**To:** Design
**Subject:** Kick-off, sofa side table with storage

Our customers with small living rooms have nowhere for a mug, magazines and books beside the sofa. We want a narrow side table with an open bin on top, a book cubby below that opens at one end, and a small tray that reaches over the sofa's arm.

**Fit**
- Sofa arms are up to 500 mm high, and many sofas are closed to the floor. Allow a 10 mm gap between table and sofa.
- At least 160 mm of tray must lie over the arm. Its top must be no higher than 620 mm.
- The body may take up 500 x 240 mm of floor at most.
- The bin takes A4 magazines (297 x 210 mm) standing on their long edge, below the rim. The cubby takes books up to 240 mm high.

**Loads**
- Bin 5 kg, cubby 10 kg.
- With bin and cubby empty, the table must stay upright with 5 kg at the middle of the tray, or 2.5 kg anywhere on its outer edge.
- Under 5 kg at the middle, the tray's edge may sink by 2 mm at most.

**Use**
- Dry rooms. The tray must take hot mugs and spilt drinks without marking.
- It joins our oak-coloured range. No fastener may show on the room side, on the outside of either end, or on the rim.

**Delivery**
- Sold flat, in a carton of 650 x 550 x 150 mm at most. The table weighs 11 kg at most.
- The buyer builds it with one cross-head screwdriver and no glue.

**Volume:** 2,000 a year, in batches of a few hundred.

**Making:** We are a mid-sized furniture maker with solid-wood and sheet machining, veneering, upholstery, and lacquer and powder lines. Our suppliers cover metal sheet, tube and castings, moulded plastics, glass, stone, textiles and furniture hardware.

## Design

## What tips it, and what bends it

The tray hangs off one side and no foot can reach under a closed sofa, so the table's own weight must hold it up. Two questions follow: does the empty table stay upright, and what carries the tray's moment into a thin panel?

I take a body 450 long, 205 wide and 550 high on 2 mm pads, and a tray 205 wide that overhangs by 190.5 mm. The middle of the tray is then 88 mm outside the tipping line.

- 5 kg at the middle, plus a 1.1 kg tray: 6.1 x 9.81 x 0.088 = 5.3 N m.
- 2.5 kg at an outer corner: 4.7 N m. The corner lies beyond the supports, so one of two supports 240 mm apart takes 1.44 times that, plus half the tray's weight: 7.2 N m.
- Misuse: someone leans on the tray of a full table until it tips. The empty table resists with 7.0 N m and 15 kg of contents adds 15.1. With the tray's own 1.0, the supports carry 23.1 N m.

## Choices that shape the table

| Question | Option | Result |
|---|---|---|
| Tray movement | Slides over the bin | Needs runners and stops, covers the bin, and must clear the end panels. Fully out, its moment is the same |
| | **Fixed, level with the rim** | Bin always open, nothing to wear |
| Tray material | Lacquered plywood, 15 mm | 0.94 kg, but hot mugs mark lacquer |
| | Steel, 3 mm | 2.2 kg; the extra weight takes 0.9 N m from the 7.0 that keeps the table up |
| | **Sintered stone, 5 mm** | 1.11 kg; heat and drinks do not trouble it |
| Tray support | Rail on the panel's edge only | Lever of 7 mm: 5.3 / 0.007 = 750 N on two bolts, and 3,300 N in misuse |
| | **Rail plus two steel brackets** | Lever of 45 mm on the panel's face |
| Board | 18 mm | Table weighs about 11.2 kg, over the limit |
| | 12 mm | An 11.5 mm cam bore leaves 0.5 mm |
| | **15 mm** | Bore leaves 3.5 mm; table about 9.7 kg |
| Joints | Screws through the sides | Heads show on the room side |
| | **Cams and dowels in blind holes** | Nothing shows outside; one screwdriver |

## A box that hides its joints

Two sides stand 175 mm apart. Between them go a bin front, a full-height rear end, a bin floor and a bottom. The bin is 420 x 175 inside and 243 deep, so a magazine 210 high stays below the rim. The cubby is 277 high.

Each cross panel has its cams 20 mm from the edge, with a dowel 32 mm from each. The cam's bolt pulls and the dowel carries shear. End panels are bored from inside and the two floors from below, so the outside and the bin's floor stay clean. The rear end's middle cams sit 60 mm above the bin floor, where a hand reaches them.

Each floor stops 0.5 mm short of any end panel that it meets, so that it cannot hold the joints open.

## Getting the tray level and keeping it there

The tray side is 15 mm lower than the rim. A 10 mm ash rail and the 5 mm stone make up that height, so the stone lies flush. The rail is 14 wide on a 15 mm edge, which leaves 0.5 mm between stone and end panels. Two cams pull the rail down and two dowels locate it.

Each bracket is 3 x 50 mm steel with a 120 mm arm and a 70 mm leg. Its weakest section is the leg at the two upper 5 mm holes: (50 - 10) x 3² / 6 = 60 mm³.

- Corner load: 7.2 N m / 60 mm³ = 120 MPa.
- Full table tipped by a central load: 11.6 N m / 60 mm³ = 193 MPa, against a yield of 235.
- The four upper screws then take 23.1 / 0.045 / 4 = 128 N each.

The brackets are sized to carry the moment alone. How much the stiffer rail draws to itself needs a test.

An elastic adhesive bed of 2.5 mm joins arm and stone. A bend that is 1 degree off moves the arm's tip by 2 mm, which the wet bed takes up. The bracket holes, once powder coated, give the 4 mm screws 0.4 mm of play all round, so the rail sets the height.

The stone needs no holes. With 5 kg midway between the brackets, 49 N x 240 / 4 over 205 x 5² / 6 mm³ gives 3.4 MPa, against a bending strength of about 40.

## Making 2,000 a year

No piece repays its own die or mould at this number.

| Piece | Material | Process | What it asks of the shape |
|---|---|---|---|
| Sides, ends, floors | Ash-veneered plywood, 15 mm | CNC routing and boring, edge boring, oak-toned lacquer | One thickness, square outlines, stock drill sizes |
| Nine edge bands | Ash, 1 mm | Glued on oversize, trimmed flush | Panel core smaller by the band |
| Rail | Ash | Planed, cut off, jig-drilled, lacquered | Plain section, grain lengthwise |
| Brackets | Mild steel S235 | Laser cut, one bend, tumbled, powder coated | Inside radius 4, holes clear of the bend |
| Stone top | Sintered stone | Bought cut and polished | Rectangle with broken edges |

Cams (20), cam bolts (20), beech dowels (20), six 4 x 15 screws and four rubber pads are bought as standard items. Two of the pads are flush with the tray side's outer face, which puts the tipping line as far out as the body allows.

The tray side's top-edge holes and screw pilots are located from its outer face, so the board's thickness cannot shift the rail against the brackets.

## Who assembles what

1. We band and lacquer the panels, then bond rail and brackets to the stone in a jig. The rail gets its bolts and glued dowels.
2. The buyer fits dowels and bolts to both sides and lays the outer side flat.
3. Rear end, bottom, bin floor and bin front go on, and their cams get half a turn.
4. The tray side closes the box, and its cams are turned. The pads are stuck on.
5. With the box upright, the tray's dowels drop into the tray side. Two cams and six screws hold it.

## Check against the brief

| Target | Verdict |
|---|---|
| 160 mm over the arm, 10 mm gap | Met: 180.5 mm |
| Sofa arm 500 mm high | Met: bracket arms are 541.5 mm above the floor; the legs and screw heads beside the sofa take 6 of the 10 mm gap |
| Closed sofa | Met: nothing reaches under it |
| Tray top up to 620 mm | Met: 552 mm |
| Body 500 x 240 mm | Met: 450 x 211 mm over the bracket screws |
| A4 magazines; 240 mm books | Met: 243 mm deep; 277 mm high |
| Bin 5 kg, cubby 10 kg | To be tested; 25 N per dowel under the cubby's load |
| Upright with 5 kg at the middle | Met: tips at 7.0 / 0.088 = 80 N, about 8.1 kg |
| Upright with 2.5 kg at the edge | Met: tips at 7.0 / 0.1905 = 37 N, about 3.8 kg |
| Edge sinks 2 mm at most | To be tested; estimate 1.4 mm |
| Hot mugs and spills | To be tested on the chosen slab |
| Oak-coloured range | To be tested against a colour sample |
| No fastener showing | Met: bracket screws face the sofa, cams face inward or down |
| Carton 650 x 550 x 150 mm | Met: pieces pack to 550 x 450 x 108 mm |
| 11 kg | Met: 11,600 cm³ of board at 0.68 g/cm³ is 7.9 kg; with the rest, about 9.7 kg |
| One screwdriver, no glue | Met with a stubby driver: the rail's two cams are turned across the 175 mm bin |

Weak spots, of which the first needs a trial, the second must be cured and the others I accept:

- The tray is no armrest, and the leaflet says so. With 5 kg at its middle, a push of 5 N at the rim tips the empty table. Ballast would help, but the mass limit leaves only 1.3 kg for it. Across the 10 mm gap the table comes to lean on the sofa's arm: one 400 mm high stops it at 1.4 degrees, with the tray's edge 5 mm down. A hand on that edge then drives the feet away from the sofa with 190.5 / 400, or nearly half, of its load. Felt slides under that, so the pads are of rubber, which grips the floor better. They have yet to be tried with low and soft arms, and the table can't be released before that: an arm 300 mm high raises the share to 190.5 / 300, or 0.64. The leaflet tells the buyer to keep the table within the gap.
- If someone leans over one bracket of a full table, that bracket can yield before the table tips. Wider or thicker brackets with more screws must bear the hand of someone who rises from the sofa, because a table that leans on the sofa's arm no longer tips first. This need is missed: the model below doesn't have such brackets, and the table can't be released without them. Their size has to be worked out, and tested with the stone, within the 1.3 kg that is left. The stone's thickness belongs to the same sum, since 300 N at a corner puts 3 x 300 / 5² = 36 MPa in it, against a strength of about 40.
- The cubby's rear cams on the tray side are turned at arm's length, because the rear end is closed.
- Board thinner than 14.5 mm closes the gap beside the stone, so we measure incoming sheet.

design.py (build123d, millimetres) builds the pieces and their assembly, and ends with product, the parts list, where each made piece names the folder of its shop programs. Its other words: bodies: what moves as one, the first standing still; joins: how the copies of a body hold; order: each copy with the way it comes from, and how far; in_place: wound, tied or threaded where it sits; carries: the load of its use; yearly: how many are made in a year; spec: the ratings, loads, sizes and flows of such a product.

FILE: design.py
"""Flat-pack sofa side table: a bin over a cubby, and a fixed stone tray that lies level with the rim."""
from math import hypot

from build123d import *


# Box: ash-veneered plywood with ash edge bands, lacquered in an oak tone
LENGTH, WIDTH, HEIGHT, BOARD = 450, 205, 550, 15
INNER = WIDTH - 2 * BOARD
FRONT_H = 258
BAND_T, BAND_EASE = 1, 0.5  # as trimmed flush with the panel
FLOOR_GAP = 0.5  # between a floor and an end panel
PAD_L, PAD_W, PAD_T, PAD_PITCH = 30, 10, 2, 390  # rubber pads under the sides
PAD_SHIFT = (BOARD - PAD_W) / 2  # toward the tray, so that the table stands on its very edge there

# Tray: one unit, with a rail and two brackets bonded under the stone
STONE_W, STONE_T, STONE_EASE = WIDTH, 5, 0.5
RAIL_W, RAIL_H = 14, 10
TRAY_SIDE_H = HEIGHT - STONE_T - RAIL_H
BRACKET_ARM, BRACKET_LEG, BRACKET_W, BRACKET_PITCH = 120, 70, 50, 240
BRACKET_T, BEND_R, BRACKET_CORNER, BRACKET_HOLE_D = 3, 4, 6, 5
BRACKET_HOLES = [(-12, 25), (12, 25), (0, 58)]  # across, and down from the top of the arm
BED_T = 2.5  # the wet adhesive takes up a bend that is 1 degree off, 2 at the arm's tip
BED_L = BRACKET_ARM - BRACKET_CORNER - BEND_R - BRACKET_T  # on the flat of the arm
SCREW_D, SCREW_L, SCREW_PITCH, SCREW_POINT = 4, 15, 1.8, 4  # pan-head wood screw 4 x 15
SCREW_HEAD, SCREW_HEAD_H, SCREW_HEAD_R, SCREW_RECESS = 8, 3, 1.5, (4, 1, 2)
SCREW_PILOT_DEPTH = BOARD - 4  # at full diameter: the drill's point stays 3 under the veneer's face in the bin

# Drilling for the 12 mm furniture cam with its 20 mm bolt, and for 6 x 30 dowels
CAM_BORE, CAM_EDGE = 12, 20
CAM_INSET, RAIL_CAM_INSET = 43, 45  # from the ends of a joint
MIDDLE_CAM_RISE = 60  # the rear end's middle cams stand over the bin floor, in sight and with room for a hand
CAM_DEPTH, BOLT_HOLE, PILOT_D, PILOT_DEPTH = 11.5, 7, 2.8, 10
DOWEL_D, DOWEL_L, DOWEL_IN_FACE, DOWEL_CHAMFER = 6, 30, 10, 0.8
DOWEL_GRIP = 0.05  # the flutes crush as the dowel is pushed to the floor of its face hole
DOWEL_IN_RAIL = RAIL_H - 1  # clear of the stone
DOWEL_STEP = 32  # from each cam toward the middle of its joint
EDGE_DEPTH = DOWEL_L - DOWEL_IN_RAIL + 1

# Cam and bolt
CAM_PLAY, CAM_SINK, CAM_RECESS = 0.2, 1, (6, 1.4, 2.5)
CHAMBER_R, CAM_THROW, CAM_OVERRUN, SLOT_W, MOUTH_W = 4, 0.8, 55, 3.2, 6
THREAD_D, THREAD_L, THREAD_PITCH = 4, 8, 1.8
SHANK_D, SHANK_L, NECK_D, HEAD_D = 5.8, 13.5, 3, 5.5

X, Y, Z = Vector(1, 0, 0), Vector(0, 1, 0), Vector(0, 0, 1)
ON_Z = (Align.CENTER, Align.CENTER, Align.MIN)
UNDER_Z = (Align.CENTER, Align.CENTER, Align.MAX)
BOTH = (-1, 1)
FRONT_Z, RAIL_Z, RIM_Z = PAD_T + HEIGHT - FRONT_H, PAD_T + TRAY_SIDE_H, PAD_T + HEIGHT
STONE_X, STONE_Z = (BOARD + RAIL_W - WIDTH) / 2, RIM_Z - STONE_T  # its inner lower edge, flush with the rail
ARM_Z = STONE_Z - BED_T
SIDE_X, END_Y = (WIDTH - BOARD) / 2, (LENGTH - BOARD) / 2


def frame(origin, y, z):
    return Location(Plane(origin, x_dir=y.cross(z), z_dir=z))


def with_dowels(cams, middle):
    """The places of the cams along a joint, and of the dowel beside each."""
    return {"Cam": cams, "Dowel": [s + DOWEL_STEP if s < middle else s - DOWEL_STEP for s in cams]}


# A seat is the mouth of a hole in a panel's edge, with z into the panel and x toward its bored face.
def cam_mouth(seat):
    """The mouth of the cam's bore, with z out of the face and x toward the seat."""
    return seat * Pos(BOARD / 2, 0, CAM_EDGE) * Rot(0, 90, 0)


class CrossPanel:
    """A panel between the sides. It lies on z = 0, bored face up, with its two joints along y.
    At each end it is `short` of its length by a band or a gap."""

    def __init__(self, length, place, short, middle_cams=()):
        self.place, self.start, self.end = place, short[0], length - short[1]
        cams = [CAM_INSET, *middle_cams, length - CAM_INSET]
        self.seats = {kind: [frame((hand * INNER / 2, s, BOARD / 2), hand * Y, -hand * X) for hand in BOTH for s in row]
                      for kind, row in with_dowels(cams, length / 2).items()}


CROSS = {
    "Bin front": CrossPanel(FRONT_H, frame((0, -LENGTH / 2, FRONT_Z), Z, Y), (BAND_T, BAND_T)),
    "Rear end": CrossPanel(HEIGHT, frame((0, LENGTH / 2, PAD_T), Z, -Y), (0, BAND_T),
                           [HEIGHT - FRONT_H + BOARD + MIDDLE_CAM_RISE]),
    "Bin floor": CrossPanel(LENGTH - 2 * BOARD, frame((0, BOARD - LENGTH / 2, FRONT_Z + BOARD), Y, -Z),
                            (FLOOR_GAP, FLOOR_GAP)),
    "Bottom": CrossPanel(LENGTH - BOARD, frame((0, -LENGTH / 2, PAD_T + BOARD), Y, -Z), (BAND_T, FLOOR_GAP)),
}

# The sides lie on z = 0, inner face up, with y upright.
SIDE_PLACE = {"Outer side": frame((WIDTH / 2, 0, PAD_T), Z, -X), "Tray side": frame((-WIDTH / 2, 0, PAD_T), Z, X)}
SIDE_L, OUTER_SIDE_H = LENGTH - 2 * BAND_T, HEIGHT - BAND_T
RAIL_HOLES = with_dowels([end * (LENGTH / 2 - RAIL_CAM_INSET) for end in BOTH], 0)
RAIL_SEATS = {kind: [frame((s, TRAY_SIDE_H, BOARD / 2), -X, -Y) for s in row] for kind, row in RAIL_HOLES.items()}
BRACKET_Y = [end * BRACKET_PITCH / 2 for end in BOTH]
SCREW_PILOTS = [(y + across, ARM_Z - PAD_T - down) for y in BRACKET_Y for across, down in BRACKET_HOLES]


def fittings(kind):
    """Each cam or dowel of the table: (piece with the edge hole, piece with the face hole, seat)."""
    seats = [(name, panel.place * seat) for name, panel in CROSS.items() for seat in panel.seats[kind]]
    return ([(name, "Outer side" if seat.position.X > 0 else "Tray side", seat) for name, seat in seats]
            + [("Tray side", "Rail", SIDE_PLACE["Tray side"] * seat) for seat in RAIL_SEATS[kind]])


CAMS, DOWELS = fittings("Cam"), fittings("Dowel")


def face_holes(side, row):
    return [(SIDE_PLACE[side].inverse() * seat).position for _, face, seat in row if face == side]


def bore_joint(seats):
    """Cuts the cam bores, and the edge holes for bolts and dowels, into the part being built."""
    with Locations(*map(cam_mouth, seats["Cam"])):
        Cylinder(CAM_BORE / 2, CAM_DEPTH, align=UNDER_Z, mode=Mode.SUBTRACT)
    with Locations(*seats["Cam"]):
        Cylinder(BOLT_HOLE / 2, CAM_EDGE, align=ON_Z, mode=Mode.SUBTRACT)
    with Locations(*seats["Dowel"]):
        Cylinder(DOWEL_D / 2, EDGE_DEPTH, align=ON_Z, mode=Mode.SUBTRACT)


def cross_recess(top, length, width, depth):
    with Locations((0, 0, top)):
        Box(length, width, depth, align=UNDER_Z, mode=Mode.SUBTRACT)
        Box(width, length, depth, align=UNDER_Z, mode=Mode.SUBTRACT)


def side_panel(side, height):
    with BuildPart() as part:
        with BuildSketch():
            Rectangle(SIDE_L, height, align=(Align.CENTER, Align.MIN))
        extrude(amount=BOARD)
        with Locations(*face_holes(side, CAMS)):
            Hole(PILOT_D / 2, PILOT_DEPTH)
        with Locations(*face_holes(side, DOWELS)):
            Hole(DOWEL_D / 2, DOWEL_IN_FACE)
    return part.part


def make_outer_side():
    return side_panel("Outer side", OUTER_SIDE_H)


def make_tray_side():
    with BuildPart() as part:
        add(side_panel("Tray side", TRAY_SIDE_H))
        bore_joint(RAIL_SEATS)
        with Locations(*SCREW_PILOTS):
            Hole(PILOT_D / 2, SCREW_PILOT_DEPTH)
    return part.part


def cross_panel(panel):
    with BuildPart() as part:
        with BuildSketch(), Locations((0, panel.start)):
            Rectangle(INNER, panel.end - panel.start, align=(Align.CENTER, Align.MIN))
        extrude(amount=BOARD)
        bore_joint(panel.seats)
    return part.part


def make_bin_front():
    return cross_panel(CROSS["Bin front"])


def make_rear_end():
    return cross_panel(CROSS["Rear end"])


def make_bin_floor():
    return cross_panel(CROSS["Bin floor"])


def make_bottom():
    return cross_panel(CROSS["Bottom"])


def band(length):
    """An edge band runs along y, with its glue face on z = 0."""
    with BuildPart() as part:
        Box(BOARD, length, BAND_T, align=ON_Z)
        chamfer(part.edges().filter_by(Axis.Y).group_by(Axis.Z)[-1], BAND_EASE)
    return part.part


def make_rim_band():
    return band(LENGTH)


def make_outer_band():
    return band(OUTER_SIDE_H)


def make_tray_band():
    return band(TRAY_SIDE_H)


def make_cross_band():
    return band(INNER)


def make_rail():
    """It lies on the middle of the tray side, just clear of the end panels. The stone covers its holes."""
    with BuildPart() as part:
        with BuildSketch():
            Rectangle(RAIL_W, LENGTH)
        extrude(amount=RAIL_H)
        with Locations(*[(0, y) for y in RAIL_HOLES["Cam"]]):
            Hole(PILOT_D / 2)
        with Locations(*[(0, y) for y in RAIL_HOLES["Dowel"]]):
            Hole(DOWEL_D / 2)
    return part.part


def make_stone_top():
    with BuildPart() as part:
        Box(STONE_W, LENGTH, STONE_T, align=(Align.MAX, Align.CENTER, Align.MIN))
        chamfer(part.edges(), STONE_EASE)
    return part.part


def make_bracket():
    """The heel is at the origin: the arm runs along -x under z = 0, and the leg hangs down beside x = 0."""
    with BuildPart() as part:
        with BuildSketch(Plane.XZ) as section:
            Rectangle(BRACKET_ARM, BRACKET_T, align=Align.MAX)
            Rectangle(BRACKET_T, BRACKET_LEG, align=Align.MAX)
            fillet(section.vertices().sort_by_distance((-BRACKET_T, -BRACKET_T, 0))[0], BEND_R)
            fillet(section.vertices().sort_by_distance((0, 0, 0))[0], BEND_R + BRACKET_T)
        extrude(amount=BRACKET_W / 2, both=True)
        fillet(part.edges().filter_by(Axis.Z).group_by(Axis.X)[0], BRACKET_CORNER)
        fillet(part.edges().filter_by(Axis.X).group_by(Axis.Z)[0], BRACKET_CORNER)
        with BuildSketch(Plane.YZ), Locations(*[(across, -down) for across, down in BRACKET_HOLES]):
            Circle(BRACKET_HOLE_D / 2)
        extrude(amount=-BRACKET_T, mode=Mode.SUBTRACT)
    return part.part


def make_adhesive_bed():
    with BuildPart() as part:
        Box(BED_L, BRACKET_W, BED_T, align=(Align.MAX, Align.CENTER, Align.MIN))
    return part.part


def make_cam():
    """Drawn locked: the thick side of its eccentric wall, toward +x, stands behind the bolt's head."""
    # It only touches the head here; as sold, its spiral draws the bolt about 1 mm and so clamps the joint
    with BuildPart() as part:
        with BuildSketch(Plane.XY.offset(-CAM_DEPTH)):
            Circle((CAM_BORE - CAM_PLAY) / 2)
        extrude(amount=CAM_DEPTH - CAM_SINK)
        with BuildSketch(Plane.XY.offset((MOUTH_W - BOARD) / 2)):  # chamber for the head, and its mouth
            with Locations((-CAM_THROW, 0)):
                Circle(CHAMBER_R)
            Rectangle(CAM_BORE, MOUTH_W, align=(Align.MAX, Align.CENTER))
        extrude(amount=-CAM_DEPTH, mode=Mode.SUBTRACT)
        with BuildSketch(Plane.XZ), Locations((0, -BOARD / 2)):  # slot for the neck
            Rectangle(CAM_BORE, SLOT_W, align=(Align.MAX, Align.CENTER))
        revolve(axis=Axis.Z, revolution_arc=180 + CAM_OVERRUN, mode=Mode.SUBTRACT)
        cross_recess(-CAM_SINK, *CAM_RECESS)
    return part.part


def make_cam_bolt():
    """The collar bears on z = 0; the head's ball-shaped underside lies on the lips of the cam's slot."""
    with BuildPart() as part:
        with Locations((0, 0, CAM_EDGE)):
            Sphere(hypot(CHAMBER_R - CAM_THROW, SLOT_W / 2))
            Cylinder(HEAD_D / 2, CAM_EDGE, align=UNDER_Z, mode=Mode.INTERSECT)
        Cylinder(NECK_D / 2, CAM_EDGE, align=ON_Z)
        Cylinder(SHANK_D / 2, SHANK_L, align=ON_Z)
        Cylinder(THREAD_D / 2, THREAD_L, align=UNDER_Z)
        cross_recess(CAM_EDGE, *SCREW_RECESS)
    return part.part


def make_dowel():
    with BuildPart() as part:
        Cylinder((DOWEL_D + DOWEL_GRIP) / 2, DOWEL_L, align=ON_Z)  # without its flutes
        chamfer(part.edges().filter_by(GeomType.CIRCLE), DOWEL_CHAMFER)
    return part.part


def make_screw():
    with BuildPart() as part:
        Cylinder(SCREW_HEAD / 2, SCREW_HEAD_H, align=ON_Z)
        fillet(part.edges().sort_by(Axis.Z)[-1], SCREW_HEAD_R)
        cross_recess(SCREW_HEAD_H, *SCREW_RECESS)
        with BuildSketch(Plane.XZ):
            Polygon((0, 0), (0, -SCREW_L), (SCREW_D / 2, SCREW_POINT - SCREW_L), (SCREW_D / 2, 0), align=None)
        revolve(axis=Axis.Z)
    return part.part


def make_pad():
    with BuildPart() as part:
        with BuildSketch():
            SlotOverall(PAD_L, PAD_W, rotation=90)
        extrude(amount=PAD_T)
    return part.part


if __name__ == "__main__":
    outer_band, tray_band, cross_band, bracket = make_outer_band(), make_tray_band(), make_cross_band(), make_bracket()
    cam, bolt, dowel, screw = make_cam(), make_cam_bolt(), make_dowel(), make_screw()
    bed, pad = make_adhesive_bed(), make_pad()
    assembly = Compound(children=[
        SIDE_PLACE["Outer side"] * make_outer_side(),  # Outer side-1
        SIDE_PLACE["Tray side"] * make_tray_side(),  # Tray side-1
        CROSS["Bin front"].place * make_bin_front(),  # Bin front-1
        CROSS["Rear end"].place * make_rear_end(),  # Rear end-1
        CROSS["Bin floor"].place * make_bin_floor(),  # Bin floor-1
        CROSS["Bottom"].place * make_bottom(),  # Bottom-1
        Pos(SIDE_X, 0, RIM_Z - BAND_T) * make_rim_band(),  # Rim band-1
        *[frame((SIDE_X, end * SIDE_L / 2, PAD_T + OUTER_SIDE_H / 2), Z, end * Y) * outer_band for end in BOTH],  # Outer band
        *[frame((-SIDE_X, end * SIDE_L / 2, PAD_T + TRAY_SIDE_H / 2), Z, end * Y) * tray_band for end in BOTH],  # Tray band
        frame((0, -END_Y, RIM_Z - BAND_T), X, Z) * cross_band,  # Cross band-1
        frame((0, -END_Y, FRONT_Z + BAND_T), X, -Z) * cross_band,  # Cross band-2
        frame((0, END_Y, RIM_Z - BAND_T), X, Z) * cross_band,  # Cross band-3
        frame((0, -SIDE_L / 2, PAD_T + BOARD / 2), X, -Y) * cross_band,  # Cross band-4
        Pos(-SIDE_X, 0, RAIL_Z) * make_rail(),  # Rail-1
        Pos(STONE_X, 0, STONE_Z) * make_stone_top(),  # Stone top-1
        *[Pos(-WIDTH / 2, y, ARM_Z) * bracket for y in BRACKET_Y],  # Bracket
        *[Pos(-WIDTH / 2 - BRACKET_T - BEND_R, y, ARM_Z) * bed for y in BRACKET_Y],  # Adhesive bed
        *[frame((-WIDTH / 2 - BRACKET_T, y, PAD_T + z), Z, -X) * screw for y, z in SCREW_PILOTS],  # Screw
        *[cam_mouth(seat) * cam for _, _, seat in CAMS],  # Cam
        *[seat * bolt for _, _, seat in CAMS],  # Cam bolt
        *[seat * Pos(0, 0, -DOWEL_IN_RAIL if face == "Rail" else -DOWEL_IN_FACE) * dowel for _, face, seat in DOWELS],  # Dowel
        *[Pos(hand * SIDE_X - PAD_SHIFT, end * PAD_PITCH / 2) * pad for hand in BOTH for end in BOTH],  # Pad
    ])

# The bands of each panel, and the way that each faces
BANDS = {"Outer side": {"Rim band-1": Z, "Outer band-1": -Y, "Outer band-2": Y},
         "Tray side": {"Tray band-1": -Y, "Tray band-2": Y},
         "Bin front": {"Cross band-1": Z, "Cross band-2": -Z},
         "Rear end": {"Cross band-3": Z},
         "Bottom": {"Cross band-4": -Y}}
PADS = {"Pad-1": "Tray side-1", "Pad-2": "Tray side-1", "Pad-3": "Outer side-1", "Pad-4": "Outer side-1"}


def made(material, names, finish="oak"):
    return {name: {"folder": name.lower().replace(" ", "_"), "material": material, "finish": finish} for name in names}


def put(copies, way, travel=40):
    return {"put": copies, "from": list(way), "travel": travel}


def banded(panel):
    return [{"put": [f"{panel}-1"]}, *[put([copy], way) for copy, way in BANDS[panel].items()]]


def going_into(piece, name, row):
    return [f"{name}-{n}" for n, (_, face, _) in enumerate(row, 1) if face == piece]


def studded(piece, way):
    return [put(going_into(piece, "Dowel", DOWELS), way), put(going_into(piece, "Cam bolt", CAMS), way)]


def own_thread(diameter, pitch, length):
    return [{"male": True, "d": diameter, "pitch": -pitch, "from": [0, 0, 0], "to": [0, 0, -length]}]


def lock_cams(piece):
    """Each cam drops over the head of a bolt in this piece, and is given half a turn clockwise."""
    mouths = [(n, Plane(cam_mouth(seat))) for n, (_, face, seat) in enumerate(CAMS, 1) if face == piece]
    return [{**put([f"Cam-{n}"], mouth.z_dir, BOARD),
             "turn": {"at": list(mouth.origin), "axis": list(mouth.z_dir), "angle": 180}} for n, mouth in mouths]


product = {
    "name": "Sofa side table with stone tray",
    "yearly": 2000,
    "pieces": {
        # Faces and bands are ash under an oak-tinted lacquer
        **made("plywood", [*SIDE_PLACE, *CROSS]),
        **made("ash", ["Rim band", "Outer band", "Tray band", "Cross band", "Rail"]),
        **made("mild steel S235", ["Bracket"], "#ebe8dc paint"),  # powder coat
        "Stone top": {"bought": f"sintered stone slab {LENGTH} x {STONE_W} x {STONE_T}, edges polished",
                      "material": "ceramic", "finish": "#ebe8dc ceramic", "grams": 1110},
        "Adhesive bed": {"bought": "two-part elastic polyurethane adhesive", "material": "polyurethane rubber",
                         "finish": "grey rubber", "grams": 17},
        "Cam": {"bought": "furniture cam 12 for 15 board", "material": "zinc", "finish": "nickel", "grams": 4},
        "Cam bolt": {"bought": "furniture cam bolt 20, thread 4 x 8, cross recess", "material": "steel",
                     "finish": "zinc steel", "grams": 4, "threads": own_thread(THREAD_D, THREAD_PITCH, THREAD_L)},
        "Dowel": {"bought": "fluted beech dowel 6 x 30", "material": "beech", "finish": "beech", "grams": 0.6},
        "Screw": {"bought": "pan-head wood screw 4 x 15, cross recess", "material": "steel", "finish": "zinc steel",
                  "grams": 2, "threads": own_thread(SCREW_D, SCREW_PITCH, SCREW_L)},
        "Pad": {"bought": "self-adhesive rubber pad 30 x 10 x 2", "material": "polyurethane rubber",
                "finish": "grey rubber", "grams": 0.7},
    },
    "bodies": {"table": ["Outer side-1"]},
    # Each cam also clamps its joint by the bolt's head
    "joins": [
        *[[copy, f"{panel}-1", "glue"] for panel, copies in BANDS.items() for copy in copies],
        *[[copy, "Rail-1", "glue"] for copy in ("Stone top-1", *going_into("Rail", "Dowel", DOWELS))],
        *[[f"Adhesive bed-{n}", copy, "glue"] for n in (1, 2) for copy in (f"Bracket-{n}", "Stone top-1")],
        *[[dowel, f"{side}-1", "press"] for side in SIDE_PLACE for dowel in going_into(side, "Dowel", DOWELS)],
        *[[pad, side, "glue"] for pad, side in PADS.items()],  # self-adhesive
    ],
    "order": [
        # The maker's edge bander glues each band on oversize and trims it flush; the banded panel is then lacquered.
        *[{"group": panel, "steps": banded(panel)} for panel in ("Rear end", "Bottom", "Bin front")],
        {"group": "Tray side", "steps": [*banded("Tray side"), *studded("Tray side", X)]},
        *banded("Outer side"),
        # The maker bonds the tray face down in a jig. A fence sets the rail flush with the stone, and the brackets
        # are pinned by their holes to an upright that stands for the tray side, until the adhesive has cured.
        {"group": "Tray", "steps": [{"put": ["Stone top-1"]}, put(["Rail-1"], -Z),
                                    {"put": ["Adhesive bed-1", "Adhesive bed-2"], "in_place": "poured"},
                                    put(["Bracket-1", "Bracket-2"], -Z), *studded("Rail", -Z)]},
        # The buyer builds the box lying on its outer side, with a stubby cross-head driver.
        *studded("Outer side", -X),
        *[put([copy], -X) for copy in ("@Rear end", "@Bottom", "Bin floor-1", "@Bin front")],
        *lock_cams("Outer side"), put(["@Tray side"], -X), *lock_cams("Tray side"), put(list(PADS), -Z),
        # On the upright box the tray hangs by its dowels and the brackets' legs, while cams and screws go in.
        put(["@Tray"], Z, BRACKET_LEG + BOARD), *lock_cams("Rail"),
        put([f"Screw-{n}" for n in range(1, len(SCREW_PILOTS) + 1)], -X),
    ],
    # The tray takes 5 kg in its middle or 2.5 kg at its edge; the empty table tips at about 8.1 and 3.8 kg.
    "carries": [{"on": ["Stone top-1"], "newtons": 50}, {"on": ["Bin floor-1"], "newtons": 50},
                {"on": ["Bottom-1"], "newtons": 100}],
    "spec": {"size": [WIDTH / 2 - STONE_X + STONE_W, LENGTH, RIM_Z],
             "grams": 9000,
             "loads": [{"on": "Stone top-1", "newtons": 25, "way": [0, 0, -1], "at": [STONE_X - STONE_W, 0, RIM_Z]}]},
}
